**Under-ride robot for pallet stands**

**Who needs it and why**
- Integrators of automated warehouses, who build it into their own systems.
- It drives under a loaded stand, lifts it, carries it and sets it down, so pallets can stand close together without forklift aisles.

**What it must fit**
- Stands for 1,200 x 1,000 mm pallets: underside 290 mm above the floor, corner legs 850 mm apart inside on the short side.
- A 1,400 mm grid of floor codes, and a code under each stand.

**Targets**
- Payload 1,000 kg, its centre up to 1 m above the floor and 100 mm off centre in any direction.
- Driving in: at least 20 mm free above and 50 mm each side.
- Stand raised at least 25 mm off the floor, within 3 s.
- Spins within a 1,150 mm circle while the load keeps its heading. Turns a load a quarter turn at a station within 4 s.
- 1.5 m/s empty, 1.2 m/s laden. Stops within 1.6 m.
- Floor steps of 5 mm; hard parts 15 mm clear of the floor.
- Mass up to 200 kg.
- 8 running hours a day, with docking between jobs.

**Safety and service**
- Zone closed to people except for service.
- Sees obstacles ahead; when creeping blind, stops on touch at either end.
- Emergency stop to ISO 13849, PL d.
- Battery can be reached on a dead robot with the lift down.
- Dry indoor use, with dust and dirt thrown up by the wheels.

**Business**
- 1,500 a year. Middle price class: cost matters, but downtime costs the customer more.
- We machine and assemble in house, and buy castings, forgings, mouldings, sheet metal, extrusions, turned parts, rubber and electronics from regular suppliers.

**Design reasoning**

**What the load does to a low robot**

The stand leaves 290 mm. I take 260 for the robot, so 30 mm stays free, and a 60 mm stroke brings the load face to 320 and the stand 30 mm off the floor. The hard case is a stop. At 0.8 m/s² the robot needs 1.5²/1.6 = 1.4 m from full speed, and a 1,000 kg load pushes forward with 800 N, up to 1 m above the floor. Offset by 100 mm, the same load also makes a moment of 981 Nm.

A 1,200 x 1,000 pallet sweeps 1,562 mm when it turns, more than the 1,400 grid. So the load has to stand still while the robot turns under it. Two steered drive units could travel sideways without turning the body, but a 200 mm wheel leaves no height above it for a swivel bearing, and each unit needs a second motor. I choose two fixed drive wheels at mid-length, four casters, and a plate that turns the other way.

**Grip, empty and full**

A laden stop takes 1,180 x 0.8 = 944 N at the wheels. The obvious suspension is a sprung drive wheel between fixed casters. At a friction of 0.4 its springs would have to press with 2.4 kN, and the empty robot weighs only 1.8 kN: it would stand on its springs. The load itself has to press the wheels down.

So each drive wheel shares a rocker with a front caster. The pivot lies 180 mm ahead of the axle and 155 behind the caster. The rear casters stand on the chassis, 496 behind the pivots. A centred load puts 9.81 x 316/496 x 155/335 = 2.9 kN on the two wheels; with the springs and the robot's own weight I expect about 4 kN. The stop then needs a friction of 0.24, or about 0.3 with the load 100 mm aft.

Empty, a coil spring on the rocker's tail helps. Fitted at 50 mm from 77 free, at 9.6 N/mm, it gives 260 N on a 292 mm lever: 76 Nm, or about 300 N more on the wheel. An empty stop asks 72 N of each wheel. The rocker swings 2 degrees each way, 6 mm at the wheel, and its tail lands on metal at both ends.

Pivots nearer the axle would give more grip, but they are also the forward tipping line. With the load 100 mm forward, 9,810 x 0.08 = 785 Nm and the robot's own weight hold the rear down, against 800 x 0.9 = 720 Nm in a stop and 2 x 76 = 152 Nm from the springs. The missing 87 Nm take 49 kg at mid-length; chassis, lift and battery weigh more. I leave them at 180.

The rockers are ductile iron castings on 25 mm pins in graphite-plugged bronze bushes. Each carries a 750 W servo motor and a 21:1 hub reducer whose bearings carry the wheel. That gives 2.4 x 21 x 0.95 = 48 Nm, which I rate at 47, or 470 N of pull, and 1.5 m/s at 3,000 rpm. A laden start at 0.5 m/s² takes 295 N per wheel plus rolling resistance. The tyre is polyurethane, injected onto an iron rim.

**Lifting off centre**

One screw in the middle is cheapest, but the code readers look down and up through that spot, and short guides would have to hold the tilt. In two bushes 50 mm long, 981 Nm makes couples of about 10 kN on each post. Instead the lift frame stands on four 25 x 5 ball screws at x = ±98, y = ±165. They take weight and tilt; two 40 mm posts take only side forces.

Offset and stop together bring one screw to about 7 kN and pull the opposite one up with about 2 kN. Each therefore runs in a matched pair of angular-contact bearings, held both ways.

One roller chain under the bearing housings turns all four, so they can't drift apart. Load, frame and plate weigh 10.3 kN, which takes 10,300 x 0.005/(2π x 0.8) = 10 Nm. The braked motor and 10:1 gearbox give 24. The chain pulls about 0.4 kN and breaks at 8.9. At 25 mm/s the stroke takes 2.4 s plus ramps.

**Turning the load**

A slewing ring on the lift frame carries the plate. Its 110 mm bore is the upper reader's window. The pallet's inertia is 1,000 x (1.2² + 1.0²)/12 = 203 kg m², so 0.5 rad/s² takes 102 Nm. The 50:1 gearbox is rated 42 Nm, and 140 teeth on 20 make 280 Nm of it at the plate. Top speed is 51 degrees/s, and a quarter turn takes 3.5 s with ramps. Nothing on the plate is wired, so there is no slip ring.

**Castings, covers and sheet**

Chassis, lift frame and plate are sand cast in A356. At 1,500 a year, die-casting tools of this size don't pay. A weldment would need many pieces and would still have to be machined after it warps. The chassis pads, post sockets and pivot lugs are cut in one set-up, which keeps screws and posts parallel. Castings need draft, so bosses and walls taper, and the seats are milled.

Shells, shoulders and fascias are injection moulded. Trays and brackets are laser-cut sheet, bent where they need an upright. Motors, reducers, screws, bearings, ring, casters, battery, drives and sensors are bought.

**Stopping, wiring, and opening a dead robot**

A small laser scanner looks forward. Each end has a hollow rubber bumper over a switch strip. Creeping at 0.1 m/s, the robot uses 3 mm to trip, 3 in an assumed 30 ms of response and 6.3 to brake: 12.3 mm, and the rubber goes solid at 13.5. Stop buttons, edges and scanner go to a two-channel safety controller, which also reads a safety encoder in each wheel motor.

Power runs along one side rail, with the front aerial's lead, and the control signals along the other. The turn motor's leads hang in a free loop for the stroke. The wheel motors' leads have slack for the rockers before their first tie.

With the lift down, the plate covers most of the top. Each top shoulder has two screws outside the plate and four snap posts under it. It lifts 4.5 mm, clears the plate by at least 1 and slides out endwise. The battery plug lies under the rear one. The battery straps have forked inner feet, so only their outer screws are undone.

Assembly goes upward: posts, idlers and rear casters; drive tray, lift drive and four screw units; nuts levelled on a gauge, then the chain closed; side trays, rockers, wheels, springs and readers; the lift frame with ring and turn drive; then covers, battery, guard and plate. The shoulders slide in last, and each gets its warning label.

**Against the brief**

- **Driving in:** met. 30 mm free above; 667 mm over the bumpers leaves 91 each side.
- **Lift:** time met: 2.4 s leaves 0.6 of the 3 s for ramps, or 25/0.6 = 42 mm/s². Height met for a centred load, 30 mm against 25; how far an off-centre one tilts the stand's legs down has to be worked out.
- **Spin circle, quarter turn:** met by calculation, 1,026 mm of 1,150 and 3.5 s of 4.
- **Speeds:** 1.2 m/s laden met; 1.5 empty not shown. 3,000 rpm gives just 1.5, where the safety controller also trips, so a margin in motor speed and trip has to be worked out before release.
- **Stopping:** to be tested. Braking takes 1.4 m, which leaves about 0.13 s at 1.5 m/s for the scanner and drives to respond; grip on a dusty floor is also open.
- **Mass:** met, 180 kg of 200.
- **Ground clearance:** met. 20 mm under the antistatic strap's screw, 25 under the chassis; the strap itself trails on purpose.
- **Payload:** missed with the load toward a rear corner. With the load 100 mm aft, a rear caster takes 9.81 x 280/496/2 = 2.8 kN, and a backward stop adds 0.7, of its rated 3.9. With the 100 mm toward a rear corner it takes 9.81 x 251/496 x 0.66 = 3.3 kN; the same stop and the robot's own weight bring it to about 4.1. Before release the rear casters must become at least a 500 kg type, 500 x 9.81 = 4.9 kN, of the same height; wider wheels would need larger wells in the chassis, which have only 3 mm to grow toward the battery tray. If a twisted floor lifts one rear caster, the other takes 9.81 x 251/496 = 5.0 kN before any stop and 5.0 + 720/496 = 6.4 in one, too much for a 500 kg type. So they must be rated for that, or hung so that both stay down, and their load on 5 mm steps must be measured before the type is chosen. The castings are still to be load tested.
- **5 mm steps:** missed by calculation in a laden start against the edge: the front casters need 3.4 x 0.58 = 2.0 kN to climb, and the wheels grip with 4 x 0.4 = 1.6. Larger casters, or a least speed over steps, must be worked out. The rest is to be tested: the drive wheels follow, but the chassis stands on two pivots and two casters, so a twisted floor unloads one of the four and costs grip.
- **8 hours:** to be tested. 1.44 kWh allows a mean of 180 W without docking.
- **Obstacles, touch:** to be tested; the bumper has 1.2 mm in hand.
- **Codes:** to be tested. Both readers are in place, but their fields of view and the drift over 1,400 mm have to be worked out.
- **PL d:** the controller is rated for it; the whole stop chain is to be validated.
- **Dead robot:** met. With the rear shoulder off, the battery's plug can be reached through 70 mm between plate and fascia. To draw the battery out level, the rear fascia and shell have to come off too, as the shell's band leaves 245 - 106 = 139 mm for its 145, and the brakes release only with battery power.
- **Dust and dirt:** to be tested. Splash walls, collars round the casters and a seal at the floor reader shield the electrics, but their bay isn't sealed.
- **Cost:** not costed. The volume suits the processes.

Three weak spots remain. The scanner is too small to be a certified one for detecting people, so the zone must stay closed. The lift hangs on one chain with no second brake. Before release it needs service props that hold the raised lift and its full load if the chain breaks; their size and seats have to be worked out. And the gap between plate and shoulders closes as the lift comes down and can crush a hand; a label on each shoulder, just outside the parked plate, only warns of it. Before release the lift must also be made to move in service only while both buttons of a two-hand control are held; how the safety controller enforces that has to be worked out. None of these changes is in the model yet: it still has the rear casters rated 3.9 kN, and lacks the service props and the two-hand control.

design.py (build123d, millimetres) builds the pieces and their assembly, and ends with product, the parts list, where each made piece names the folder of its shop programs. Its other words: bodies: what moves as one, the first standing still; joins: how the copies of a body hold; joints: a tree, each at 0 in the pose drawn; stops: copies that meet at the end of a range; couples: gears, screws, belts and cables; rolls: how it runs on the floor; springs: their two ends; order: each copy with the way it comes from, and how far; show: about six seconds of the product at work; along: threaded on before the wire is fixed; bends: pressed aside as the other moves; carries: the load of its use; yearly: how many are made in a year; spec: the ratings, loads, sizes and flows of such a product; turn: leaves its place by turning; drives: what moves each axis; tools: tool points with their payload; harnesses: wires and cables with their ends, holds and runs, cut to length. Part 1 of 4:

FILE: design.py
"""Under-ride pallet lifting robot: two drive wheels on sprung rockers, a lift on four ball screws and a turning plate.

The end with the scanner and the display is the front (-x); lamps and charge port are at the rear (+x).
"""
from functools import cache
from math import acos, atan2, cos, degrees, hypot, pi, radians, sin, sqrt, tan

from build123d import *


# Body in plan at the sill: half length, half width, radius of the ends, radius of the corners
BODY = (470, 326, 750, 110)
LEAN = 3
UNDERSIDE, SILL, BAND_TOP, WAIST, TOP = 25, 74, 106, 204, 228
WALL, FASCIA_WALL, SEAM = 3.5, 3, 0.4
BEVEL_FOOT, BEVEL_IN = 211, 25
FASCIA_FROM = {-1: 390, 1: 352}
HATCH, HATCH_STEP, HATCH_RIM, GUARD_GAP = 222, (150, 78), 2.2, 2  # half width, and the step round the lift's gearbox
BROW_W, BROW_RISE = {-1: 170, 1: 110}, 8
LAMP_ANGLE, LAMP_W, LAMP_Z = 28, 19, (111, 221)
LAMP_SCREWS, LAMP_BOARD_AT = (121, 193), 90
ARCH_R, ARCH_IN, ARCH_BACK = 123, 112, 298
ARCH_SCREW = (136, 46)
BUMPER_FROM, BUMPER_Z, BUMPER_NOSE, BUMPER_VALLEY = 20, (27, 65), 15, 11
BUMPER_FLANGE, BUMPER_SCREW_Z, BUMPER_SCREW_ANGLES = 3, 69, range(-15, 16, 6)
BUMPER_WALL, BUMPER_LIP, STRIP_T, FEELER_GAP = 2, 7, 4, 1
AERIAL, AERIAL_Z, AERIAL_ANGLE = (14, 50, 4), 168, {-1: 28, 1: 48}

# Fascia fittings, (y, z)
FRONT_STOP, DISPLAY, SCANNER_Z = (216, 158), (132, 158), 157
SCANNER, SCANNER_WELL, SCANNER_SEAT = (50, 70), (154, 72), 420
REAR_STOP, CHARGE_PORT, MAIN_SWITCH, SOUNDER = (-212, 148), (0, 166), (146, 142), (-153, 134)
BUTTONS = [(-90, 162), (90, 162), (94, 127)]
STOP_SEAT, DISPLAY_SEAT, PORT_SEAT, BUTTON_SEAT, SWITCH_SEAT, SOUNDER_SEAT = 416, 436, 452, 453, 444, 443
FIELD_W, FIELD_H, FIELD_Z, FIELD_DEPTH = {-1: 544, 1: 484}, 83, 154, 4
SERVICE_FLAP, FLAP_SIZE = (124, 174), (30, 22)
FASCIA_BOSS_X, FASCIA_BOSSES = 428, [(-174, 118), (-128, 113), (128, 113), (174, 118)]
PORT_NECK, PORT_KEY = 40, (4, 18.6)  # the key's width, and the radius of its tip

# Plate
PLATE = (390, 295, 560, 100)
HEIGHT, MAT_T, PLATE_T = 260, 3, 12
PLATE_TOP = HEIGHT - MAT_T
SIGHT_D, PLATE_PCD, PLUG_D = 110, 200, 24
M10_WELL, PLATE_WELL = 18, 15
LABEL_X, LABEL = -288, (80, 120)

# Wheels and rockers
AXLE_Z, WHEEL_D, WHEEL_W, WHEEL_Y, RIM_D = 100, 200, 60, 290, 170
WHEEL_PCD, COVER_PCD, BADGE, BADGE_AT = 80, 156, (40, 19), 25
ROCKER_Y, ROCKER_T, PIVOT_X, PIVOT_D, ROCK = 241, 20, -180, 25, 2
HUB_PILOT, HUB_PCD, PIVOT_BOSS_W, PIVOT_BORE = 104, 126, 35.6, 35
LUG_GAP, LUG_T, LUG_TOP, LUG_ROOT, KEEPER_Z = 46, 16, 130, 63, 120
FRONT_CASTER, REAR_CASTER = (-335, ROCKER_Y), (316, 220)
CASTER_H, CASTER_D, CASTER_TRAIL, CASTER_HOLES = 100, 75, 20, 72
CASTER_WELL, CASTER_BOSSES = 136, 118
BUFFER_X, BUFFER_D, BUFFER_H, TAIL_STOP_X, TAIL_STOP_Z = 86, 20, 20, 112, 80
BUFFER_SQUEEZE = 1
BUFFER_Z = TAIL_STOP_Z + BUFFER_SQUEEZE - BUFFER_H
SPRING_D, SPRING_WIRE, SPRING_COILS, SPRING_FREE = 30, 3.4, 7.5, 77
SPRING_GUIDE_D, SPRING_GUIDE_H = 22, 8

# Chassis levels: floor, low pads, high pads, wall
FLOOR, LOW, PAD, WALL_TOP = 34, 44, 64, 80
CHASSIS_IN, CHASSIS_WALL = 4, 8
REBATE_IN, REBATE_Z = 6, SILL - 1.5
LIFTING_HOLES_X, LIFTING_HOLE_Z = (200, -200, -290), 50
GIRDER_Y, GIRDER_TOP, SPLASH_X, SPLASH_TOP = 212, 150, 136, 168
RAIL_Z, RAIL_POSTS = 188, [(-268, 302), (268, 302)]
SHELL_LUGS, SHELL_LUG_Y = (140, 290), 301
SHOULDER_SCREW, SHOULDER_SNAPS = (314, 286), [(150, 238), (290, 238)]  # the screw lies outside the parked plate
SPACER_H, SNAP_FLOOR, SHOULDER_LIFT = 25, 1.6, 4.5

# Lift
STROKE, OVERRUN, LEAD = 60, 2, 5
JACK, SCREW_D, NUT_TOP, NUT_PCD = (98, 165), 25, 168, 51
HOUSING_HOLES, HOUSING_SHIFT, BEARING_Z, CAP_PCD = (88, 28), -8, 75, 59
POST_X, POST_D, POST_FOOT, POST_THREAD, BUSH_Z = 170, 40, 52, 22, (109, 160)
CHAIN_PITCH, CHAIN_Z, SPROCKET_TEETH, IDLER_TEETH = 9.525, 43, 17, 15
LIFT_DRIVE, IDLERS = (-197, -130), [(-147, -60), (-108, -107)]
MOTOR_PLATE_HOLES, TAKE_UP, TAKE_UP_EAR = [(-34, -52), (12, -52), (0, 52), (-49, 50)], (-2, 15), (-34, 78)
CHAIN_W, CHAIN_GUIDE_SEAT, CHAIN_GUIDE_T, CHAIN_GUIDE_SPAN = 13.5, FLOOR - 2, 4, 50

# Turn
DECK_Z, SEAT_Z, RING_TOP = 190, 202, 230
MODULE, RING_TEETH, PINION_TEETH, BACKLASH, RING_PCD = 2, 140, 20, 0.1, 134
TURN_ANGLE, TURN_SWING, TURN_FACE = 146, -30, 186
HOME_R, HOME_ANGLE = 120, -22
GUARD_Z, GUARD_SPACING = SEAT_Z + SPACER_H, (244, 256)

# Trays
THIN, SHEET, THICK, STOUT, HEAVY = 1.52, 3.04, 4.76, 7.94, 9.53
STANDOFF_H, BOARD_T = 10, 1.6
BATTERY, BATTERY_X, STRAP_Y, STRAP_PAD = (160, 280, 145), 316, 40, 3.5
READER_DECK, SCANNER_WALL, SCANNER_SPACER, BRACKET_FOOT = 135, -401, 20, (413, 115)
DRIVE_X, DRIVES_Y, DRIVE = -329, (-57, -19, 19, 57), (96, 30, 60)
LACING_X, LACING_Z, LACING_Y, REST_H = -332, 162, 82, 26
POWER_BOARD, POWER_BOARD_AT = (130, 66), (-322, 130)
CONTROL_BOARD, CONTROL_BOARD_AT = (80, 160), (192, -140)
LAMP_BOARD = (16, 84)
COMPUTER_AT, CONVERTER_AT, CONTACTOR_AT, FUSE_AT, SAFETY_AT = (186, 114), (190, 197), (190, 277), (190, 245), (190, -264)
STUD_Z = 54


# ---------------------------------------------------------------- shared features

CUT, KEEP = Mode.SUBTRACT, Mode.INTERSECT
SIDES = (-1, 1)
BELOW = Plane.XY.rotated((180, 0, 0))


def polar(r, angle, centre=(0, 0)):
    return centre[0] + r * cos(radians(angle)), centre[1] + r * sin(radians(angle))


def bolt_circle(pcd, count, start=0, centre=(0, 0)):
    return [polar(pcd / 2, start + 360 * k / count, centre) for k in range(count)]


def corners(dx, dy, centre=(0, 0)):
    return [(centre[0] + i * dx / 2, centre[1] + j * dy / 2) for i in SIDES for j in SIDES]


def both_sides(points):
    return [(x, side * y) for side in SIDES for x, y in points]


def discs(d, points=((0, 0),)):
    with BuildSketch() as sketch:
        with Locations(*points):
            Circle(d / 2)
    return sketch.sketch


def rects(w, h, r=0, points=((0, 0),)):
    with BuildSketch() as sketch:
        with Locations(*points):
            RectangleRounded(w, h, r) if r else Rectangle(w, h)
    return sketch.sketch


def slots(width, *spans):
    """Round-ended bars, each from one point to another."""
    with BuildSketch() as sketch:
        for a, b in spans:
            SlotCenterPoint(((a[0] + b[0]) / 2, (a[1] + b[1]) / 2), b, width)
    return sketch.sketch


def outline(points, r=0):
    with BuildSketch() as sketch:
        with BuildLine():
            turning = sum(a[0] * b[1] - a[1] * b[0] for a, b in zip(points, [*points[1:], points[0]]))
            Polyline(*(points if turning > 0 else points[::-1]), close=True)
        make_face()
        if r:
            fillet(sketch.vertices(), r)
    return sketch.sketch


def hexagon(across_flats):
    return outline(bolt_circle(across_flats / cos(radians(30)), 6))


def pad(sketch, start, end, taper=0, mode=Mode.ADD, on=Plane.XY):
    """Extrudes a sketch from one level of a plane to another; with taper it narrows on the way."""
    base, solids = on.offset(start), []
    way = base.z_dir * (1 if end > start else -1)
    for face in (base * sketch).faces():
        solid = Solid.extrude(face, way * abs(end - start))
        if taper:
            walls = [f for f in solid.faces() if abs(f.normal_at().dot(way)) < 0.5]
            solid = solid.draft(walls, Plane(base.origin, z_dir=way), taper)
        solids.append(solid)
    add(solids, mode=mode)


def holes(d, points, start, end, on=Plane.XY):
    pad(discs(d, points), start, end, mode=CUT, on=on)


def drilled(d, points, top, depth, on=Plane.XY, point=140):
    """Blind holes down from a level, each ending in the drill's point."""
    tip = depth + d / 2 / tan(radians(point / 2))
    bit = Solid.revolve((Plane.XZ * outline([(0, 0), (d / 2, 0), (d / 2, -depth), (0, -tip)])).face(), 360, Axis.Z)
    add([on * Pos(x, y, top) * bit for x, y in points], mode=CUT)


PITCH = {3: 0.5, 4: 0.7, 5: 0.8, 6: 1, 8: 1.25, 10: 1.5}
TAP_DRILL = {3: 2.5, 4: 3.3, 5: 4.2, 6: 5, 8: 6.8, 10: 8.5}
CLEAR = {3: 3.4, 4: 4.5, 5: 5.5, 6: 6.6, 8: 9, 10: 11}


def tapped(m, points, top, depth, on=Plane.XY):
    """Blind threads, drilled three pitches deeper."""
    drilled(TAP_DRILL[m], points, top, depth + 3 * PITCH[m], on)
    holes(m, points, top, top - depth, on)


def countersunk(m, points, top, bottom, on=Plane.XY):
    """Clearance holes for ISO 10642 heads."""
    holes(CLEAR[m], points, top, bottom, on)
    pad(discs(2.24 * m, points), top, top - (2.24 * m - CLEAR[m]) / 2, 45, CUT, on)


def blend_roots(part, level, way, r):
    """Fillets the feet of all that stands on a level, upward (1) or downward (-1)."""
    walls = [f for f in part.faces() if (f.center().Z - level) * way > 0.5]
    feet = [e for f in walls for e in f.edges().filter_by_position(Axis.Z, level - 0.01, level + 0.01) if abs(f.normal_at(e @ 0.5).Z) < 0.5]
    fillet(feet, r)


def turned(profile, mode=Mode.ADD):
    """Revolves a profile of (radius, z) about the z axis."""
    revolve(Plane.XZ * outline(profile), Axis.Z, mode=mode)


# ---------------------------------------------------------------- skin

def corner_centre(plan):
    half_l, half_w, end_r, corner_r = plan
    y = half_w - corner_r
    return half_l - end_r + sqrt((end_r - corner_r) ** 2 - y ** 2), y


CORNER = corner_centre(BODY)
END_CENTRE = BODY[0] - BODY[2]
END_ANGLE = degrees(atan2(CORNER[1], CORNER[0] - END_CENTRE))


def plan_view(plan, inset=0):
    """Straight sides, bowed ends and round corners, all tangent."""
    half_l, half_w, end_r, corner_r = plan
    cx, cy = corner_centre(plan)
    tx, ty = polar(corner_r - inset, degrees(atan2(cy, cx - half_l + end_r)), (cx, cy))
    y = half_w - inset
    with BuildSketch() as sketch:
        with BuildLine():
            for s in SIDES:
                RadiusArc((s * cx, -s * y), (s * tx, -s * ty), inset - corner_r)
                ThreePointArc((s * tx, -s * ty), (s * (half_l - inset), 0), (s * tx, s * ty))
                RadiusArc((s * tx, s * ty), (s * cx, s * y), inset - corner_r)
                Line((s * cx, s * y), (-s * cx, s * y))
        make_face()
    return sketch.sketch


def lean(z):
    """How far the wall has leant in at this height."""
    return (z - SILL) * tan(radians(LEAN))


@cache
def hull(inset=0, bottom=SILL, top=BEVEL_FOOT):
    """The leaning wall of the body as a solid."""
    with BuildPart() as body:
        pad(plan_view(BODY, inset + lean(bottom)), bottom, top, LEAN)
    return body.part


@cache
def crown(inset=0, bottom=WAIST):
    """The wall's upper end, the bevel and the flat top as a solid."""
    slope = degrees(atan2(BEVEL_IN - lean(BEVEL_FOOT), TOP - BEVEL_FOOT))
    foot = BEVEL_FOOT - inset * tan(radians((slope + LEAN) / 2))
    with BuildPart() as body:
        add(hull(inset, bottom, foot))
        pad(plan_view(BODY, inset + lean(foot)), foot, TOP - inset, slope)
        creases = body.edges().filter_by(Plane.XY).filter_by_position(Axis.Z, foot - 0.1, TOP + 5)
        fillet(creases, 11 - inset)
    return body.part


def arch_line(r):
    """Side view of the wheel opening: a circle about the axle on two splayed legs."""
    x, z = polar(r, 2, (0, AXLE_Z))
    foot = x + z * tan(radians(2))
    with BuildSketch() as sketch:
        with BuildLine():
            ThreePointArc((x, z), (0, AXLE_Z + r), (-x, z))
            Polyline((-x, z), (-foot, 0), (foot, 0), (x, z))
        make_face()
    return sketch.sketch


def fascia_line(end, gap=0):
    """Side view of the opening that a shell leaves for its fascia."""
    x, z = FASCIA_FROM[end] + gap, BAND_TOP + gap
    return outline([(x + 6, z), (560, z), (560, z + 150), (x - 3, z + 150)], 9 - gap)


ACROSS = dict(start=-400, end=400, on=Plane.XZ)
RAIL_TOP = RAIL_Z + THICK
SHOULDER_SEAT = RAIL_TOP + SPACER_H


def shell_lugs():
    return rects(22, 44, 8, both_sides([(x, SHELL_LUG_Y + 13) for x in SHELL_LUGS]))


def shell_corner(end):
    """What rounds a side panel's upper corner at the fascia."""
    x = FASCIA_FROM[end]
    return rects(12, 12, 0, [(x, WAIST)]) - rects(40, 40, 6, [(x - 19.3, WAIST - 19.8)])


def shell(end):
    """One orange half, drawn toward +x: two side panels and the band under the fascia."""
    with BuildPart() as part:
        add(hull(0, SILL, WAIST))
        add(hull(WALL, SILL - 1), mode=CUT)
        with BuildPart(mode=Mode.PRIVATE) as lugs:
            pad(shell_lugs(), RAIL_TOP, RAIL_TOP + 3, 1)
            pad(shell_lugs() - rects(800, 630), RAIL_TOP, WAIST - 2, 1)
            add(hull(1), mode=KEEP)
        add(lugs.part)
        pad(discs(5.2, both_sides([(x, SHELL_LUG_Y) for x in SHELL_LUGS])), RAIL_TOP + 3, RAIL_TOP, 1, CUT)
        split(bisect_by=Plane.YZ)
        pad(arch_line(ARCH_R + SEAM), mode=CUT, **ACROSS)
        pad(fascia_line(end), mode=CUT, **ACROSS)
        pad(shell_corner(end), mode=CUT, **ACROSS)
        pad(rects(142, 800), WAIST - 10, WAIST + 1, 1, CUT)
    return part.part


def make_front_shell():
    return shell(-1)


def make_rear_shell():
    return shell(1)


def lamp_place(side):
    return Pos(CORNER[0], side * CORNER[1]) * Rot(Z=side * LAMP_ANGLE)


def lamp_notches():
    """Room for the lenses' heads in the rear shoulder, eased on the inside so that it can be drawn off rearward."""
    y, top = polar(BODY[3] - lean(BEVEL_FOOT), LAMP_ANGLE, CORNER)[1] + LAMP_W / 2, LAMP_Z[1] - SHOULDER_LIFT + SEAM
    relief = [(y - 13, WAIST - 5), (y + 0.3, WAIST - 5), (y, top - 7.5), (y - 3.6, top), (y - 12, top)]
    with BuildPart() as part:
        for side in SIDES:
            pad(rects(80, LAMP_W + 2, 0, [(125, 0)]), WAIST - 5, LAMP_Z[1] + SEAM, 1, on=Plane(lamp_place(side)))
            pad(outline([(side * y, z) for y, z in relief]), 383, 409, on=Plane.YZ)
    return part.part


def brow(end, inset=0):
    """The bevel's foot rises over the scanner and over the charge port, and runs out in a facet at each side."""
    low, foot, half = WAIST + 1, BEVEL_FOOT + BROW_RISE - 0.7 * inset, BROW_W[end] / 2 - 2 * inset
    wall, crease = BODY[2] - inset - 0.3, BODY[2] - BEVEL_IN - 1
    with BuildSketch() as section:
        add(outline([(wall - lean(low), low), (wall - lean(foot), foot), (crease, TOP - 1.1 * inset - 2.2), (crease, low)]))
        fillet(section.vertices().sort_by_distance((wall - lean(foot), foot))[0], 8 - inset)
    with BuildPart() as part:
        revolve(Plane(Pos(END_CENTRE, 0) * Rot(Z=-10) * Rot(X=90)) * section.sketch, Axis((END_CENTRE, 0, 0), (0, 0, 1)), 20)
        pad(outline([(-half - 8, low), (half + 8, low), (half - 26, TOP), (26 - half, TOP)]), 400, 480, mode=KEEP, on=Plane.YZ)
    return part.part


def hatch_line(end, grow=0):
    """The opening that the gear guard rises through."""
    h, (x, y) = HATCH + grow, (v + grow for v in HATCH_STEP)
    return outline([(-h, -h), (h, -h), *([(h, y), (x, y), (x, h)] if end < 0 else [(h, h)]), (-h, h)], 4)


def fascia_stays(end):
    """Ribs under a shoulder that back the fascia's upper edge when a stop button is struck."""
    edge = BODY[2] - lean(WAIST) - FASCIA_WALL
    with BuildPart() as part:
        for angle in (-17, -11, -5, 5, 11, 17):
            pad(Pos(END_CENTRE, 0) * Rot(Z=angle) * rects(24, 2.2, 0, [(edge - 12, 0)]), TOP, WAIST - 3.5, 0.6)
        add(crown(1, WAIST - 20) + brow(end, 1), mode=KEEP)
    return part.part


SHOULDER_WELLS = both_sides([SHOULDER_SCREW, *SHOULDER_SNAPS])


def shoulder_room(end):
    with BuildPart() as room:
        add(crown(WALL, WAIST - 20))
        add(brow(end, WALL))
        pad(discs(17, SHOULDER_WELLS), TOP, SHOULDER_SEAT, 2, CUT)
        pad(hatch_line(end, HATCH_RIM), TOP, SHOULDER_SEAT, 1, CUT)
        add(fascia_stays(end), mode=CUT)
    return room.part


def shoulder(end):
    """One half of the black top cover, drawn toward +x. With its two screws out, it is lifted off four snap posts and drawn from under the plate."""
    with BuildPart() as part:
        add(crown(0, WAIST + SEAM))
        add(brow(end))
        if end > 0:
            add(lamp_notches(), mode=CUT)
        add(shoulder_room(end), mode=CUT)
        add(fascia_stays(end))
        pad(discs(12, both_sides([SHOULDER_SCREW])), TOP, SHOULDER_SEAT + 3, 2, CUT)
        pad(discs(5.2, both_sides([SHOULDER_SCREW])), SHOULDER_SEAT + 3, SHOULDER_SEAT, 1, CUT)
        pad(discs(12, both_sides(SHOULDER_SNAPS)), TOP, SHOULDER_SEAT + SNAP_FLOOR, 2, CUT)
        pad(rects(7, 4.1, 2, both_sides(SHOULDER_SNAPS)), SHOULDER_SEAT + SNAP_FLOOR, SHOULDER_SEAT, 1, CUT)
        pad(hatch_line(end), TOP, SHOULDER_SEAT, 1, CUT)
        pad(arch_line(ARCH_R + SEAM), mode=CUT, **ACROSS)
        pad(rects(1000, 800, 0, [(SEAM - 500, 0)]), TOP, RAIL_Z, 0.6, CUT)
    return part.part


def make_front_shoulder():
    return shoulder(-1)


def make_rear_shoulder():
    return shoulder(1)


def facing(end, point):
    """A (y, z) of the product in the frame of a fascia, which is drawn toward +x."""
    return end * point[0], point[1]


def fascia_wells(end, grow=0):
    """The flat-bottomed recesses of a fascia: outline and the x of the floor."""
    g = 2 * grow
    if end < 0:
        return [(discs(52 + g, [facing(end, FRONT_STOP)]), STOP_SEAT),
                (rects(88 + g, 58 + g, 4 + grow, [facing(end, DISPLAY)]), DISPLAY_SEAT),
                (rects(SCANNER_WELL[0] + g, SCANNER_WELL[1] + g, 8 + grow, [(0, SCANNER_Z)]), SCANNER_SEAT)]
    return [(discs(52 + g, [REAR_STOP]), STOP_SEAT), (rects(72 + g, 54 + g, 18 + grow, [CHARGE_PORT]), PORT_SEAT),
            (discs(22 + g, BUTTONS), BUTTON_SEAT), (rects(19 + g, 25 + g, 2 + grow, [MAIN_SWITCH]), SWITCH_SEAT),
            (discs(22 + g, [SOUNDER]), SOUNDER_SEAT)]


def sunk(sketch, depth):
    """What is taken from an end's wall to sink an outline evenly into it."""
    with BuildPart() as part:
        pad(sketch, 394, 475, -1.5, on=Plane.YZ)
        add(hull(depth, UNDERSIDE, HEIGHT), mode=CUT)
    return part.part


def field(end, grow=0):
    """The sunk panel that holds an end's fittings."""
    return sunk(rects(FIELD_W[end] + 2 * grow, FIELD_H + 2 * grow, 8 + grow, [(0, FIELD_Z)]), FIELD_DEPTH + grow)


def fascia_room(end):
    with BuildPart() as room:
        add(hull(FASCIA_WALL, UNDERSIDE, HEIGHT + 30))
        add(field(end, FASCIA_WALL), mode=CUT)
        for sketch, floor in fascia_wells(end, FASCIA_WALL):
            pad(sketch, floor - FASCIA_WALL, 475, -1.5, CUT, Plane.YZ)
        pad(discs(8.5, FASCIA_BOSSES), FASCIA_BOSS_X, 475, -0.7, CUT, Plane.YZ)
        for y, z in FASCIA_BOSSES:
            wall_x = END_CENTRE + sqrt((BODY[2] - lean(z) - FASCIA_WALL - FIELD_DEPTH) ** 2 - y ** 2)
            pad(discs(3.4, [(y, z)]), FASCIA_BOSS_X, wall_x, 0.5, on=Plane.YZ)
    return room.part


def lamp_slots():
    y = polar(BODY[3] - 5.5, LAMP_ANGLE, CORNER)[1]
    return rects(22, 120, 1, [(side * y, LAMP_Z[0] + 59) for side in SIDES])


def port_key(play=0):
    """The one tab at the top of the charge block's hole; with play, the block's keyway."""
    return rects(PORT_KEY[0] + 2 * play, 6 + 2 * play, 0.5, [(0, PORT_KEY[1] + 3)])


def fascia(end):
    """A glossy black end panel, drawn toward +x."""
    with BuildPart() as part:
        add(hull(0, BAND_TOP, WAIST))
        pad(fascia_line(end, SEAM), mode=KEEP, **ACROSS)
        for sketch, floor in fascia_wells(end):
            pad(sketch, floor, 475, -1.5, CUT, Plane.YZ)
        add(fascia_room(end), mode=CUT)
        add(field(end), mode=CUT)
        if end < 0:
            windows = [(discs(22.4, [facing(end, FRONT_STOP)]), STOP_SEAT),  # IEC 60947-5-1 panel hole
                       (rects(78.6, 48.6, 1, [facing(end, DISPLAY)]), DISPLAY_SEAT),
                       (rects(46, 30, 3, [(0, SCANNER_Z - 15)]), SCANNER_SEAT)]
        else:
            windows = [(discs(22.4, [REAR_STOP]), STOP_SEAT), (Pos(*CHARGE_PORT) * (discs(PORT_NECK + 0.3) - port_key()), PORT_SEAT),
                       (discs(16.3, BUTTONS), BUTTON_SEAT), (discs(16.3, [SOUNDER]), SOUNDER_SEAT),
                       (rects(13, 19.3, 0, [MAIN_SWITCH]), SWITCH_SEAT)]
            pad(lamp_slots(), 430, 395, 1, CUT, Plane.YZ)
            add(sunk(rects(*FLAP_SIZE, 3, [SERVICE_FLAP]), FIELD_DEPTH + 0.8), mode=CUT)
        for sketch, floor in windows:
            pad(sketch, floor, floor - FASCIA_WALL, 1, CUT, Plane.YZ)
    return part.part


def make_front_fascia():
    return fascia(-1)


def make_rear_fascia():
    return fascia(1)


def corner_body(inset):
    """The body's corner as a solid about its own axis."""
    r, foot = BODY[3] - inset, BEVEL_FOOT + 2 - inset / 2
    with BuildPart() as part:
        turned([(0, SILL), (r, SILL), (r - lean(foot), foot), (r - lean(foot) - 20, foot + 20), (0, foot + 20)])
    return part.part.rotate(Axis.Z, 180)


def lens_face(inset=0):
    return rects(LAMP_W - 2 * inset, LAMP_Z[1] - LAMP_Z[0] - 2 * inset, 3 - inset, [(0, sum(LAMP_Z) / 2)])


def lens_room():
    screws = [(0, z) for z in LAMP_SCREWS]
    with BuildPart() as room:
        pad(lens_face(2), 85, 120, 1, on=Plane.YZ)
        add(corner_body(0.5), mode=KEEP)
        add(corner_body(FASCIA_WALL + 2))
        pad(discs(5.8, screws), LAMP_BOARD_AT, 120, -1, CUT, Plane.YZ)
        pad(discs(2.3, screws), LAMP_BOARD_AT, LAMP_BOARD_AT + 12, 0.5, on=Plane.YZ)
    return room.part


def make_lamp_lens():
    """Upright green lens about the corner's axis; its flange lies behind the fascia."""
    with BuildPart() as part:
        pad(lens_face(), 85, 120, 1, on=Plane.YZ)
        add(corner_body(-1.5), mode=KEEP)
        with BuildPart(mode=Mode.PRIVATE) as flange:
            pad(rects(35, 86, 3, [(0, 157)]), 85, 120, 1, on=Plane.YZ)
            add(corner_body(FASCIA_WALL), mode=KEEP)
        add(flange.part)
        add(lens_room(), mode=CUT)
    return part.part


SIDE_WALL = Plane((0, BODY[1], SILL), x_dir=(-1, 0, 0), z_dir=(0, cos(radians(LEAN)), sin(radians(LEAN))))
ARCH_SCREWS = [(side * ARCH_SCREW[0], ARCH_SCREW[1] - SILL) for side in SIDES]


def arch_funnel(behind):
    """What lies outside the arch's bevel, or outside its back."""
    with BuildPart() as part:
        pad(Pos(0, -SILL) * arch_line(ARCH_R - 1.5), -behind, -behind - 30, 42, on=SIDE_WALL)
        pad(rects(500, 500), -behind, 60, on=SIDE_WALL)
    return part.part


def arch_room():
    with BuildPart() as room:
        pad(arch_line(ARCH_R - 3), -ARCH_BACK + 5, -335, 1.5, on=Plane.XZ)
        add(crown(3, 0), mode=KEEP)
        add(arch_funnel(CHASSIS_IN), mode=CUT)
    return room.part


def arch_moulding():
    """The bevelled black surround of a wheel, with two feet that lie on the chassis wall."""
    with BuildPart() as part:
        pad(rects(292, 44, 4, [(0, SILL - 24)]), -ARCH_BACK, -335, 0.6, on=Plane.XZ)
        split(bisect_by=SIDE_WALL.offset(-CHASSIS_IN))
        pad(arch_line(ARCH_R) - rects(400, 2 * (UNDERSIDE + 2)), -ARCH_BACK, -335, 0.5, on=Plane.XZ)
        add(crown(0, 0), mode=KEEP)
        add(arch_room(), mode=CUT)
        add(arch_funnel(0), mode=CUT)
        pad(arch_line(ARCH_IN), -290, -335, -0.6, CUT, Plane.XZ)
    return part.part


def make_wheel_arch():
    with BuildPart() as part:
        add(arch_moulding())
        holes(CLEAR[4], ARCH_SCREWS, 1, -CHASSIS_IN - 1, SIDE_WALL)
    return part.part


def round_the_end(section, beyond):
    """Sweeps a section, drawn as (distance out from the sill line, z), round the +x end to an angle on each corner."""
    end_plane = Plane(Pos(END_CENTRE, 0) * Rot(Z=-END_ANGLE) * Pos(BODY[2], 0) * Rot(X=90))
    revolve(end_plane * section, Axis((END_CENTRE, 0, 0), (0, 0, 1)), 2 * END_ANGLE)
    for side in SIDES:
        centre = (CORNER[0], side * CORNER[1], 0)
        plane = Plane(Pos(*centre) * Rot(Z=side * END_ANGLE) * Pos(BODY[3], 0) * Rot(X=90))
        revolve(plane * section, Axis(centre, (0, 0, side)), beyond - END_ANGLE)


BUMPER_SEAT = -REBATE_IN
STRIP_Z = (sum(BUMPER_Z) / 2 - 8, sum(BUMPER_Z) / 2 + 8)
BUMPER_SCREWS = [Plane(Pos(END_CENTRE, 0, BUMPER_SCREW_Z) * Rot(Z=angle) * Plane.YZ.offset(BODY[2] + BUMPER_SEAT).location)
                 for angle in BUMPER_SCREW_ANGLES]


def strip_section():
    (low, high), face = STRIP_Z, BUMPER_SEAT + STRIP_T
    return outline([(BUMPER_SEAT, low), (face, low + 1), (face, high - 1), (BUMPER_SEAT, high)])


def bumper_section(inset=0):
    low, high = BUMPER_Z[0] + inset, BUMPER_Z[1] - inset
    mid, root, nose, valley = (low + high) / 2, BUMPER_NOSE - 7, BUMPER_NOSE - inset, BUMPER_VALLEY - inset
    with BuildSketch() as section:
        with BuildLine():
            Polyline((root, high - 1), (BUMPER_SEAT + inset, high), (BUMPER_SEAT + inset, low), (root, low + 1))
            ThreePointArc((root, low + 1), (nose, mid - 9), (valley, mid))
            ThreePointArc((valley, mid), (nose, mid + 9), (root, high - 1))
        make_face()
    return section.sketch


def bumper_room():
    """Both ribs are hollow. Two splayed feelers behind the valley press the switch strip when either rib is touched, and then fold flat."""
    low, high, mid = BUMPER_Z[0] + BUMPER_LIP, BUMPER_Z[1] - BUMPER_LIP, sum(BUMPER_Z) / 2
    tip = BUMPER_SEAT + STRIP_T + FEELER_GAP
    feeler = [(BUMPER_VALLEY - 2.5, 0.8), (tip, 4.2), (tip, 5.5), (BUMPER_VALLEY - 2.5, 2.4), (BUMPER_NOSE, 2.4)]
    with BuildSketch() as room:
        add(bumper_section(BUMPER_WALL))
        add(rects(3, high - low, 0, [(BUMPER_SEAT + 1.5, mid)]))
        add(outline([(x, mid + z) for x, z in feeler] + [(x, mid - z) for x, z in feeler[::-1]]), mode=CUT)
    return room.sketch


def bumper_hollow():
    with BuildPart() as part:
        round_the_end(bumper_room(), 88.5 - BUMPER_FROM)
    return part.part


def make_bumper():
    """Twin-ribbed rubber edge, bonded to a milled seat and screwed along its flange. It trips within 3 mm and goes solid at 13.5."""
    top, face = SILL - 0.5, BUMPER_SEAT + BUMPER_FLANGE
    flange = outline([(BUMPER_SEAT, BUMPER_Z[1] - 1), (face, BUMPER_Z[1] - 1), (face, top - 0.2), (BUMPER_SEAT, top)])
    with BuildPart() as part:
        round_the_end(bumper_section() + flange, 90 - BUMPER_FROM)
        add(bumper_hollow(), mode=CUT)
        for seat in BUMPER_SCREWS:
            holes(CLEAR[3], [(0, 0)], -1, BUMPER_FLANGE + 1, seat)
    return part.part


PLATE_BOLTS = bolt_circle(PLATE_PCD, 8)
PLATE_UNDER = PLATE_TOP - PLATE_T


def lift_plate_casting(stock=0):
    """Flat top; underneath a hub, a solid middle that thins outward, and ribs."""
    rib_ends = [(355, 0), (325, 135), (245, 245), (110, 262), (0, 262)]
    rib_ends = sorted({(i * x, j * y) for x, y in rib_ends for i in SIDES for j in SIDES})
    with BuildPart() as part:
        pad(plan_view(PLATE), PLATE_TOP, PLATE_UNDER, 3)
        fillet(part.edges().group_by(Axis.Z)[0], 4)
        pad(rects(560, 480, 230), PLATE_UNDER, RING_TOP + 3.5, 80)
        pad(discs(232), PLATE_UNDER, RING_TOP - stock, 3)
        for x, y in rib_ends:
            pad(slots(30 if abs(x) > 300 else 16, (polar(150, degrees(atan2(y, x))), (x, y))), PLATE_UNDER, RING_TOP + 5, 15)
        pad(rects(LABEL[0] + 24, LABEL[1] + 24, 14, [(LABEL_X, 0)]), PLATE_UNDER, PLATE_UNDER - 6, 20)
    return part.part


def make_lift_plate():
    with BuildPart() as part:
        add(lift_plate_casting())
        holes(SIGHT_D, [(0, 0)], PLATE_TOP, RING_TOP)
        holes(PLATE_PILOT, [(0, 0)], RING_TOP + 3, RING_TOP)
        holes(CLEAR[10], PLATE_BOLTS, PLATE_TOP, RING_TOP)
        holes(M10_WELL, PLATE_BOLTS, PLATE_TOP, PLATE_TOP - PLATE_WELL)
        pad(rects(*LABEL, 6, [(LABEL_X, 0)]), PLATE_TOP, PLATE_TOP - 6, mode=CUT)
    return part.part


def make_mat():
    with BuildPart() as part:
        pad(plan_view(PLATE, 0.5), 0, MAT_T)
        holes(SIGHT_D + 1, [(0, 0)], 0, MAT_T)
        holes(PLUG_D + 1.5, PLATE_BOLTS, 0, MAT_T)
        pad(rects(*LABEL, 6, [(LABEL_X, 0)]), 0, MAT_T, mode=CUT)
    return part.part


def make_mat_plug():
    """Its hollow stem grips the well over a screw, and is prised out for service."""
    r = M10_WELL / 2 + 0.25
    with BuildPart() as part:
        turned([(0, MAT_T), (PLUG_D / 2 - 0.1, MAT_T), (PLUG_D / 2, 0), (r, 0), (r - 0.05, -3), (r - 0.8, -4.5), (6.2, -4.5), (6, 0), (0, 0)])
    return part.part


# The wheel's pieces are drawn about z, which points outboard from the middle of the tread.
WHEEL_BOLTS, COVER_SCREWS = bolt_circle(WHEEL_PCD, 6), bolt_circle(COVER_PCD, 6, 30)
WEB = (11, 21)
TREAD_T, SIDEWALL_T = 7, 5  # the tyre wraps round the rim's crest


def rim_profile():
    r, h, crest, side = RIM_D / 2, WHEEL_W / 2, WHEEL_D / 2 - TREAD_T, WHEEL_W / 2 - SIDEWALL_T
    return [(20, WEB[0] + 1), (21, WEB[0]), (71, WEB[0]), (74, WEB[0] - 3), (74, -h), (r, -h), (r, -side), (crest, -side),
            (crest, side), (r, side), (r, h), (71, h), (68, WEB[1]), (20, WEB[1])]


def make_wheel_rim():
    with BuildPart() as part:
        turned(rim_profile())
        holes(CLEAR[8], WHEEL_BOLTS, *WEB)
        tapped(4, COVER_SCREWS, WHEEL_W / 2, 10)
    return part.part


def tread_body():
    with BuildPart() as part:
        Cylinder(WHEEL_D / 2, WHEEL_W)
        fillet(part.edges().filter_by(GeomType.CIRCLE), 5)
    return part.part


def make_tread():
    with BuildPart() as part:
        add(tread_body())
        Hole(RIM_D / 2)
        turned(rim_profile(), CUT)
    return part.part


def badge_line(grow=0):
    half = (BADGE[0] - BADGE[1]) / 2
    return slots(BADGE[1] + 2 * grow, ((0, BADGE_AT - half), (0, BADGE_AT + half)))


def make_wheel_cover():
    with BuildPart() as part:
        r = RIM_D / 2 - 0.5
        turned([(0, 0), (r, 0), (r - 0.1, 2), (r - 1.5, 3.5), (55, 3.5), (53, 2.3), (51, 2.3), (49.5, 3.5), (0, 3.5)])
        pad(discs(16, WHEEL_BOLTS), 3.5, 0, 10, CUT)
        pad(discs(5, bolt_circle(WHEEL_PCD, 2, 30)), 3.5, 0, 3, CUT)
        countersunk(4, COVER_SCREWS, 3.5, 0)
        pad(badge_line(0.3), 3.5, 2.5, 3, CUT)
    return part.part


def make_badge():
    with BuildPart() as part:
        pad(badge_line(), 0, 2)
    return part.part


# ---------------------------------------------------------------- chassis

SCREWS_AT = corners(2 * JACK[0], 2 * JACK[1])
JACKS = [Pos(x, y) * Rot(Z=180 * (y < 0)) for x, y in SCREWS_AT]
POSTS = [(end * POST_X, 0) for end in SIDES]
POST_SHOULDER, POST_TOP = BUSH_Z[0] - OVERRUN, BUSH_Z[1] + STROKE + OVERRUN
FLANGE_HOLES = corners(*HOUSING_HOLES, (0, HOUSING_SHIFT))
DOWEL_HOLES = [(end * HOUSING_HOLES[0] / 2, HOUSING_SHIFT) for end in SIDES]


def at_jacks(points):
    """A pattern about each screw's axis; on the left side it is turned half round."""
    return [(x + dx, y + dy) if y > 0 else (x - dx, y - dy) for x, y in SCREWS_AT for dx, dy in points]


def pitch_radius(teeth):
    return CHAIN_PITCH / 2 / sin(pi / teeth)


CHAIN_X, CHAIN_Y = (v + pitch_radius(SPROCKET_TEETH) for v in JACK)
# Chain guides: the middle of each, and the way that it lies
CHAIN_GUIDES = {(0, -CHAIN_Y): 0, (0, CHAIN_Y): 0, (CHAIN_X, -66): 90, (CHAIN_X, 66): 90, (-CHAIN_X, 55): 90}
CHAIN_GUIDE_SEATS = [bolt_circle(CHAIN_GUIDE_SPAN, 2, angle, middle) for middle, angle in CHAIN_GUIDES.items()]
CHAIN_GUIDE_HOLES = CHAIN_GUIDE_SPAN - 16
CHAIN_GUIDE_SCREWS = [p for middle, angle in CHAIN_GUIDES.items() for p in bolt_circle(CHAIN_GUIDE_HOLES, 2, angle, middle)]
HOUSING_SCREWS, HOUSING_DOWELS = at_jacks(FLANGE_HOLES), at_jacks(DOWEL_HOLES)
MOTOR_PLATE_SCREWS = [(LIFT_DRIVE[0] + x, LIFT_DRIVE[1] + y) for x, y in MOTOR_PLATE_HOLES]
TAKE_UP_TIP, TAKE_UP_Y, TAKE_UP_Z = LIFT_DRIVE[0] + TAKE_UP_EAR[0], LIFT_DRIVE[1] + TAKE_UP_EAR[1], PAD + 5
TAKE_UP_LUG = (TAKE_UP_TIP + 6, TAKE_UP_TIP + 22)
ONE_PASS = 19.05  # one pass of a 3/4 inch cutter
NUT_FLAT = [(TAKE_UP_LUG[1] + ONE_PASS / 2, TAKE_UP_Y + y) for y in (20, -5)]
CASTERS = both_sides([FRONT_CASTER]) + both_sides([REAR_CASTER])
CASTER_PLATE_SCREWS = [p for at in CASTERS[2:] for p in corners(CASTER_BOSSES, CASTER_BOSSES, at)]
BUFFERS, TAIL_STOPS = both_sides([(BUFFER_X, ROCKER_Y)]), both_sides([(TAIL_STOP_X, ROCKER_Y)])
TIE_HOLES = [(end * x, GIRDER_Y - 2) for end in SIDES for x in (58, 80, 116)]
STRAP_SPAN = BATTERY[0] + 26
STRAP_SCREWS = corners(STRAP_SPAN, 2 * STRAP_Y, (BATTERY_X, 0))
BRACKET_SCREWS = corners(2 * BRACKET_FOOT[0], 2 * BRACKET_FOOT[1])
ANTISTATIC_AT, ANTISTATIC_T = BRACKET_SCREWS[1], 2  # under a boss, beside the lane of the floor codes
SIDE_TRAY_SCREWS = [(143, 80), (143, 116), (222, 227), (178, 300)]
DRIVE_TRAY_SCREWS = [(-384, -81), (-280, -81), (-384, 86), (-268, 86)]
WEB_X, WEB_TOP = JACK[0] - HOUSING_HOLES[0] / 2, 88
READER_FEET = corners(2 * WEB_X, 38)
# Cable rests: the screw of each, and the way that it points
RESTS = {(-84, -52): 180, (-174, 57): -25, (84, -20): -90, (84, 20): 90}
LIFTING_HOLES = [(x, LIFTING_HOLE_Z) for x in LIFTING_HOLES_X]
KEEPER_SCREWS = [(PIVOT_X + side * 12, KEEPER_Z) for side in SIDES]
LUGS = both_sides([(PIVOT_X, ROCKER_Y + side * (LUG_GAP + LUG_T) / 2) for side in SIDES])
LUG_FACE = ROCKER_Y + LUG_GAP / 2 + LUG_T
CROSS_RIBS, RIB_TOP = (-243, 232), PAD - 5
STRIP_LEAD_Y, IDLER_SEAT = -150, FLOOR + 2
SIGHT_HOLE, SIGHT_COLLAR, ARCH_THREAD = 56, 56, 13
DRAINS = both_sides([(-350, 125), (-145, 285), (0, 120), (190, 255), (350, 75)])  # the casting is screwed to its fixture through them

# Bosses on the floor: places, height, thread
BOSSES = [(HOUSING_SCREWS + MOTOR_PLATE_SCREWS, PAD, 8), (CASTER_PLATE_SCREWS, CASTER_H, 8), (both_sides(TIE_HOLES), GIRDER_TOP, 8),
          (STRAP_SCREWS + both_sides(RAIL_POSTS), PAD, 6), (BRACKET_SCREWS + both_sides(SIDE_TRAY_SCREWS) + list(RESTS), PAD, 5),
          (BUFFERS, BUFFER_Z, 6), (DRIVE_TRAY_SCREWS, LOW, 5), (READER_FEET, READER_DECK - THICK, 5)]
BOSS_D, THREAD_DEPTH = {5: 17, 6: 18, 8: 21}, {5: 11, 6: 12, 8: 18}


def side_face(side, y):
    """The plane at a distance from the middle, looking outward; its x runs along the product's -side * x."""
    return Plane((0, side * y, 0), x_dir=(-side, 0, 0), z_dir=(0, side, 0))


def seen_from(side, points):
    return [(-side * x, z) for x, z in points]


def side_wall(side):
    return Plane(Rot(Z=90 - 90 * side) * SIDE_WALL.location)


def chassis_ribs():
    """The low ribs as (width, from, to). They leave a lane for the chain."""
    fore, aft = CROSS_RIBS
    outer_x, pads_y = 2 * JACK[0] - WEB_X, JACK[1] + HOUSING_SHIFT
    ribs = [(10, (fore, MOTOR_PLATE_SCREWS[3][1]), (fore, GIRDER_Y)), (10, (aft, -GIRDER_Y), (aft, GIRDER_Y))]
    ribs += [(13, (outer_x, -GIRDER_Y), (outer_x, GIRDER_Y)), (13, (-outer_x, 0), (-outer_x, GIRDER_Y)), (13, (-outer_x, -pads_y), (-outer_x, -GIRDER_Y))]
    return ribs + [(9, (aft, 0), (438, 0))] + [(9, (aft, y), (x, y)) for x, y in both_sides([BRACKET_FOOT])]


def chassis_walls():
    """The tall walls as (width, top, from, to): a girder inside each rocker, open at the motor, a splash wall behind each wheel, and webs across."""
    walls = [(12, WEB_TOP, (x, 42 - JACK[1]), (x, JACK[1] - 42)) for x in (-WEB_X, WEB_X)]
    walls += [(14, RIB_TOP, (x, -JACK[1]), (x, JACK[1])) for x in (-WEB_X, WEB_X)]
    walls += [(12, WEB_TOP, POSTS[0], (CROSS_RIBS[0], 0)), (12, WEB_TOP, POSTS[1], (CROSS_RIBS[1] - 7, 0))]
    bow = (LIFT_DRIVE[0] - TAKE_UP[1] - 42, LIFT_DRIVE[1] + 18)  # the forward rib goes on round the drive sprocket's travel
    walls += [(10, RIB_TOP - 1, MOTOR_PLATE_SCREWS[3], bow), (11, RIB_TOP, bow, (bow[0], -GIRDER_Y))]
    for side in SIDES:
        y = side * GIRDER_Y
        walls += [(13, GIRDER_TOP - 3, (60, y), (SPLASH_X, y)), (13, GIRDER_TOP - 3, (-60, y), (-116, y)), (12, LUG_TOP - 4, (-116, y), (PIVOT_X, y)),
                  (14, FLOOR + 12, (-60, y), (60, y)), (12, RIB_TOP + 2, (PIVOT_X, y), (FRONT_CASTER[0] + 60, y)),
                  (22, RIB_TOP + 1, (SPLASH_X + 8, y), (REAR_CASTER[0] - 70, y))]
        walls += [(width, top, (SPLASH_X, side * a), (SPLASH_X, side * b))
                  for width, top, a, b in ((9, GIRDER_TOP - 4, GIRDER_Y, 240), (10, SPLASH_TOP, 230, 305), (8, SILL - 4, 290, 314))]
    return walls


def front_collars():
    """Each runs from the end wall, round the inner quarter of its caster's well, to the rail post."""
    (x, y), r = FRONT_CASTER, CASTER_WELL / 2 - 1
    centres = both_sides([(x - r, y + r)])
    band = rects(4 * r + 16, 4 * r + 16, r + 8, centres) - rects(4 * r, 4 * r, r, centres)
    return band & plan_view(BODY, CHASSIS_IN + 5) & rects(1000, 2 * RAIL_POSTS[0][1] - 32)

def boss_webs():
    """Webs that tie bosses to the wall beside them, where the sand between would be too thin."""
    spans = [((x, y), (x, 312 * y / abs(y))) for x, y in both_sides(RAIL_POSTS + SIDE_TRAY_SCREWS[-1:])]
    spans += [((x, y), (x, -GIRDER_Y)) for x, y in MOTOR_PLATE_SCREWS[:2]]
    spans += [((x + 4, 0.92 * y), (x, 0.99 * y)) for x, y in both_sides(RAIL_POSTS[:1])]
    spans += [((0.88 * x, -26), (0.88 * x, 26)) for x, _ in POSTS]
    return spans + [((x, y), (SPLASH_X - 4, y)) for x, y in BUFFERS]


def chassis_casting(stock=0):
    with BuildPart() as part:
        add(hull(CHASSIS_IN, UNDERSIDE, WALL_TOP))
        pad(plan_view(BODY, CHASSIS_IN + CHASSIS_WALL), WALL_TOP, FLOOR, 2, CUT)
        for width, *ends in chassis_ribs():
            pad(slots(width, ends), FLOOR, RIB_TOP, 2)
        blend_roots(part, FLOOR, 1, 3)
        for width, top, *ends in chassis_walls():
            pad(slots(width, ends), FLOOR, top, 1.05)
        for span in boss_webs():
            pad(slots(12, span), FLOOR, RIB_TOP - 1, 1.5)
        for points, top, m in BOSSES:
            pad(discs(BOSS_D[m], points), FLOOR, top + stock, 1.05)
        pad(discs(BOSS_D[8], HOUSING_DOWELS), FLOOR, PAD + stock, 1.05)
        pad(discs(66, POSTS), FLOOR, POST_SHOULDER + stock, 1.2)
        pad(discs(POST_D - 8, POSTS), POST_SHOULDER + stock, POST_FOOT + 3, 3, CUT)
        pad(discs(24, IDLERS), FLOOR, IDLER_SEAT + stock, 2)
        pad(discs(22, TAIL_STOPS), FLOOR, TAIL_STOP_Z + stock, 1.5)
        pad(rects(TAKE_UP_LUG[1] - TAKE_UP_LUG[0] + 4, 18, 3, [(sum(TAKE_UP_LUG) / 2 + 2, TAKE_UP_Y)]), FLOOR, TAKE_UP_Z + 10, 1.2)
        pad(rects(48, LUG_T + 10, 5, LUGS), FLOOR, LUG_TOP, 1.2)
        # Collars keep what the casters throw up, and the floor's dust, out of the bay
        pad(front_collars(), FLOOR, WALL_TOP - 2, 1.05)
        pad(discs(CASTER_WELL + 15, CASTERS[2:]), FLOOR, CASTER_H - 2, 1.05)
        for centre in CASTERS[2:]:
            pad(slots(24, *zip(corners(80, 80, centre), corners(CASTER_BOSSES, CASTER_BOSSES, centre))), FLOOR, CASTER_H - 3, 1.05)
        pad(discs(SIGHT_HOLE + 16), FLOOR, SIGHT_COLLAR, 2)
        for width, y in ((WHEEL_D + 30, WHEEL_Y - WHEEL_W / 2 - 5), (2 * ARCH_R + 8, ARCH_BACK - 8)):
            pad(rects(width, 200, 8, both_sides([(0, y + 100)])), UNDERSIDE, WALL_TOP, -1.2, CUT)
        pad(rects(108, 100, 8, both_sides([(0, 271)])), UNDERSIDE, FLOOR, -1.5, CUT)
        pad(discs(CASTER_WELL, CASTERS), UNDERSIDE, CASTER_H, -1.05, CUT)
        pad(discs(SIGHT_HOLE), UNDERSIDE, SIGHT_COLLAR, -2, CUT)
    return part.part


def seat_line(out=0):
    """The bumper's milled seat round the +x end, as points with the centre of the arc that leads to each. It runs out straight at both ends."""
    r, last = BODY[3] + BUMPER_SEAT + out, 91 - BUMPER_FROM
    left, right = both_sides([CORNER])
    start, end = polar(r, -last, left), polar(r, last, right)
    return [(polar(40, -last - 90, start), None), (start, None), (polar(r, -END_ANGLE, left), left),
            (polar(r, END_ANGLE, right), (END_CENTRE, 0)), (end, right), (polar(40, last + 90, end), None)]


def seat_waste():
    line = seat_line()
    with BuildSketch() as sketch:
        with BuildLine():
            for (a, _), (b, centre) in zip(line, line[1:]):
                RadiusArc(a, b, -hypot(a[0] - centre[0], a[1] - centre[1])) if centre else Line(a, b)
            Polyline(line[-1][0], (500, 400), (500, -400), line[0][0])
        make_face()
        mirror(about=Plane.YZ)
    return sketch.sketch


BUMPER_THREADS = [Plane(Rot(Z=turn) * seat.location) for turn in (180, 0) for seat in BUMPER_SCREWS]


def make_chassis():
    with BuildPart() as part:
        add(chassis_casting())
        pad(plan_view(BODY, -5) - plan_view(BODY, REBATE_IN), REBATE_Z, WALL_TOP, mode=CUT)
        pad(seat_waste(), UNDERSIDE, REBATE_Z, mode=CUT)
        add([seat * Cylinder(1.5, 2 * CHASSIS_WALL, mode=Mode.PRIVATE) for seat in BUMPER_THREADS], mode=CUT)
        pad(slots(ONE_PASS, *CHAIN_GUIDE_SEATS), CHAIN_GUIDE_SEAT, LOW, mode=CUT)
        holes(4, CHAIN_GUIDE_SCREWS, CHAIN_GUIDE_SEAT, UNDERSIDE)
        for points, top, m in BOSSES:
            tapped(m, points, top, THREAD_DEPTH[m])
        holes(8, IDLERS, IDLER_SEAT, UNDERSIDE)
        drilled(6, HOUSING_DOWELS, PAD, 10)
        holes(POST_D, POSTS, POST_SHOULDER, POST_FOOT)
        countersunk(10, POSTS, -UNDERSIDE, -POST_FOOT, BELOW)
        tapped(5, [(ANTISTATIC_AT[0], -ANTISTATIC_AT[1])], -UNDERSIDE, THREAD_DEPTH[5], BELOW)
        holes(CLEAR[6], DRAINS, UNDERSIDE, FLOOR)
        pad(slots(ONE_PASS, NUT_FLAT), TAKE_UP_Z - 8, TAKE_UP_Z + 10, mode=CUT)
        holes(6, [(TAKE_UP_Y, TAKE_UP_Z)], *TAKE_UP_LUG, Plane.YZ)
        pad(rects(54, LUG_GAP, 0, both_sides([(PIVOT_X, ROCKER_Y)])), LUG_ROOT, LUG_TOP, mode=CUT)
        pad(rects(54, 12, 0, both_sides([(PIVOT_X, LUG_FACE + 6)])), WALL_TOP + 4, LUG_TOP, mode=CUT)
        for side in SIDES:
            face = side_face(side, LUG_FACE)
            holes(PIVOT_D, seen_from(side, [(PIVOT_X, AXLE_Z)]), 0, -86, face)
            holes(6, seen_from(side, KEEPER_SCREWS), 0, -LUG_T, face)
            holes(16, seen_from(side, LIFTING_HOLES), 0, -15, side_face(side, BODY[1]))
            tapped(4, ARCH_SCREWS, 0, CHASSIS_IN + ARCH_THREAD, side_wall(side))
            holes(10, [(STRIP_LEAD_Y, sum(STRIP_Z) / 2)], side * 434, side * 470, Plane.YZ)
    return part.part


def make_girder_tie():
    """Closes a girder over the wheel motor; its ear seats the rocker's spring and is the upper stop of the tail."""
    inner, outer, ear = GIRDER_Y - 16, GIRDER_Y + 9, ROCKER_Y + SPRING_D / 2
    with BuildPart() as part:
        pad(outline([(-129, inner), (129, inner), (129, ear), (84, ear), (54, outer + 3), (46, outer), (-46, outer), (-54, outer + 3),
                     (-129, outer + 3)], 4), 0, STOUT)
        holes(CLEAR[8], TIE_HOLES, 0, STOUT)
        holes(6, TAIL_STOPS[1:], 0, STOUT)
    return part.part


def make_caster_plate():
    with BuildPart() as part:
        pad(rects(CASTER_BOSSES + 26, CASTER_BOSSES + 26, 13), 0, HEAVY)
        holes(10, corners(CASTER_BOSSES, CASTER_BOSSES), 0, HEAVY)
        holes(8, corners(CASTER_HOLES, CASTER_HOLES), 0, HEAVY)
    return part.part


# ---------------------------------------------------------------- rockers

HUB_SCREWS = bolt_circle(HUB_PCD, 6)
CASTER_PAD = (92, 14)
ROCKER_CASTER_HOLES = corners(CASTER_HOLES, CASTER_HOLES, (FRONT_CASTER[0], 0))
# The tail steps down to a shelf over its lower stop; the spring's seat on it is milled level with the pivot
TAIL_STEP, TAIL_END = 89, TAIL_STOP_X + SPRING_D / 2
SHELF_ROOT, SHELF_T, SHELF_STOCK, SEAT_FROM = 84, 10, 3, 95
SPRING_SEAT, SPRING_FITTED = [(TAIL_STOP_X, 0)], GIRDER_TOP - AXLE_Z


def landing(x, z, swing):
    """The point of the rocker, about its axle, that comes to (x, z) of the chassis when the tail has swung down so far."""
    dx, dz = x - PIVOT_X, z - AXLE_Z
    return polar(hypot(dx, dz), degrees(atan2(dz, dx)) + swing, (PIVOT_X, 0))


def rocker_casting(stock=0):
    """Side view in xy about the axle; it is the same on both sides of the robot. The tail lands flat on either stop."""
    tail = [landing(50, TAIL_STOP_Z, ROCK), landing(TAIL_END, TAIL_STOP_Z, ROCK), (TAIL_END, SHELF_STOCK), (TAIL_STEP, SHELF_STOCK),
            landing(TAIL_STEP - 2, GIRDER_TOP, -ROCK), landing(45, GIRDER_TOP, -ROCK)]
    x, (width, thick) = FRONT_CASTER[0], CASTER_PAD
    beam = outline([*tail, (-50, 46), (PIVOT_X, 38), (x + 48, 38), (x - 40, 20), (x - 40, 5), (x + 52, 5), (PIVOT_X - 22, -31),
                    (PIVOT_X + 30, -31), (-50, -46)], 4)
    with BuildPart() as part:
        pad(beam, 0, ROCKER_T / 2 - 2, 2)
        pad(beam & rects(100, 3 * SHELF_T, 0, [(SHELF_ROOT + 50, 0)]), 0, SPRING_D / 2, 2)
        pad(discs(150), 0, ROCKER_T / 2 + stock, 2)
        pad(discs(56, [(PIVOT_X, 0)]), 0, PIVOT_BOSS_W / 2 + stock, 2)
        pad(rects(width, thick + 3, 3, [(x, (thick - 3) / 2)]), 0, width / 2, 1.2)
        pad(discs(HUB_PILOT - 7), 0, 20, -2, CUT)
        pad(discs(PIVOT_BORE - 9, [(PIVOT_X, 0)]), 0, 25, -3, CUT)
        mirror(about=Plane.XY)
    return part.part


def make_rocker():
    with BuildPart() as part:
        add(rocker_casting())
        pad(rects(100, 10, 0, [(FRONT_CASTER[0], -5)]), -50, 50, mode=CUT)
        holes(HUB_PILOT, [(0, 0)], -20, 20)
        holes(CLEAR[8], HUB_SCREWS, -20, 20)
        holes(PIVOT_BORE, [(PIVOT_X, 0)], -20, 20)
        holes(8, ROCKER_CASTER_HOLES, 0, -20, Plane.XZ)
        pad(rects(40, 10, 0, [(SEAT_FROM + 20, 5)]), -20, 20, mode=CUT)
        holes(6, SPRING_SEAT, 0, 2 * SHELF_T, Plane.XZ)
    return part.part


def make_rocker_spring():
    """Stands between the tail's shelf and the girder tie, and presses the drive wheel down over the whole swing."""
    with BuildPart() as part:
        pad(discs(SPRING_D) - discs(SPRING_D - 2 * SPRING_WIRE), 0, SPRING_FITTED)
    return part.part


SPRING_GUIDE = [(CLEAR[6] / 2, SPRING_GUIDE_H), (SPRING_GUIDE_D / 2 - 2, SPRING_GUIDE_H), (SPRING_GUIDE_D / 2, SPRING_GUIDE_H / 2),
                (SPRING_GUIDE_D / 2, 0), (CLEAR[6] / 2, 0)]


def make_spring_guide():
    """A tapered spigot inside each end of the rocker's spring."""
    with BuildPart() as part:
        turned(SPRING_GUIDE)
    return part.part


BUSH_LIP = 5


def bush_profile(bore, outer, flange, length):
    """A graphite-plugged flanged bush of the JFB series as fitted, flange on top at z = 0, 0.06 tight in its seat."""
    b, r = bore / 2 + 0.02, outer / 2 + 0.03
    return [(b + 0.5, 0), (flange / 2, 0), (flange / 2, -BUSH_LIP), (r, -BUSH_LIP), (r, 1 - length), (r - 0.4, -length),
            (b + 0.5, -length), (b, 0.5 - length), (b, -0.5)]


PIVOT_BUSH = bush_profile(PIVOT_D, PIVOT_BORE, 45, 20)
GUIDE_BORE, GUIDE_RECESS = 50, 66
GUIDE_BUSH = bush_profile(POST_D, GUIDE_BORE, 65, BUSH_Z[1] - BUSH_Z[0] - 1)
PIN_R, PIN_GROOVE = PIVOT_D / 2 - 0.025, (9.5, 5)
PIVOT_PIN = [(0, 11), (PIN_R - 1, 11), (PIN_R, 10), (PIN_R, -80), (PIN_R - 1, -82), (0, -82)]


def make_pivot_bush():
    with BuildPart() as part:
        turned(PIVOT_BUSH)
    return part.part


def make_pivot_pin():
    """z = 0 at the outer lug's face, where the keeper's groove begins."""
    with BuildPart() as part:
        turned(PIVOT_PIN)
        pad(discs(30) - discs(2 * PIN_GROOVE[0]), 0, PIN_GROOVE[1], mode=CUT)
    return part.part


def make_keeper():
    with BuildPart() as part:
        pad(rects(42, 20, 3), 0, THICK)
        holes(CLEAR[6], [(x - PIVOT_X, 0) for x, _ in KEEPER_SCREWS], 0, THICK)
    return part.part


# ---------------------------------------------------------------- lift

# A matched pair is up to 0.5 narrow (ISO 492): it stands proud under the cap, and the locknut's thread runs on under it
BEARING_D, BEARING_W, CAP_GAP, THREAD_UNDER = 47, 28, 0.6, 2
BEARING_TOP = BEARING_Z + BEARING_W
HOUSING_FLANGE, HOUSING_TOP = PAD + 12, BEARING_TOP - CAP_GAP
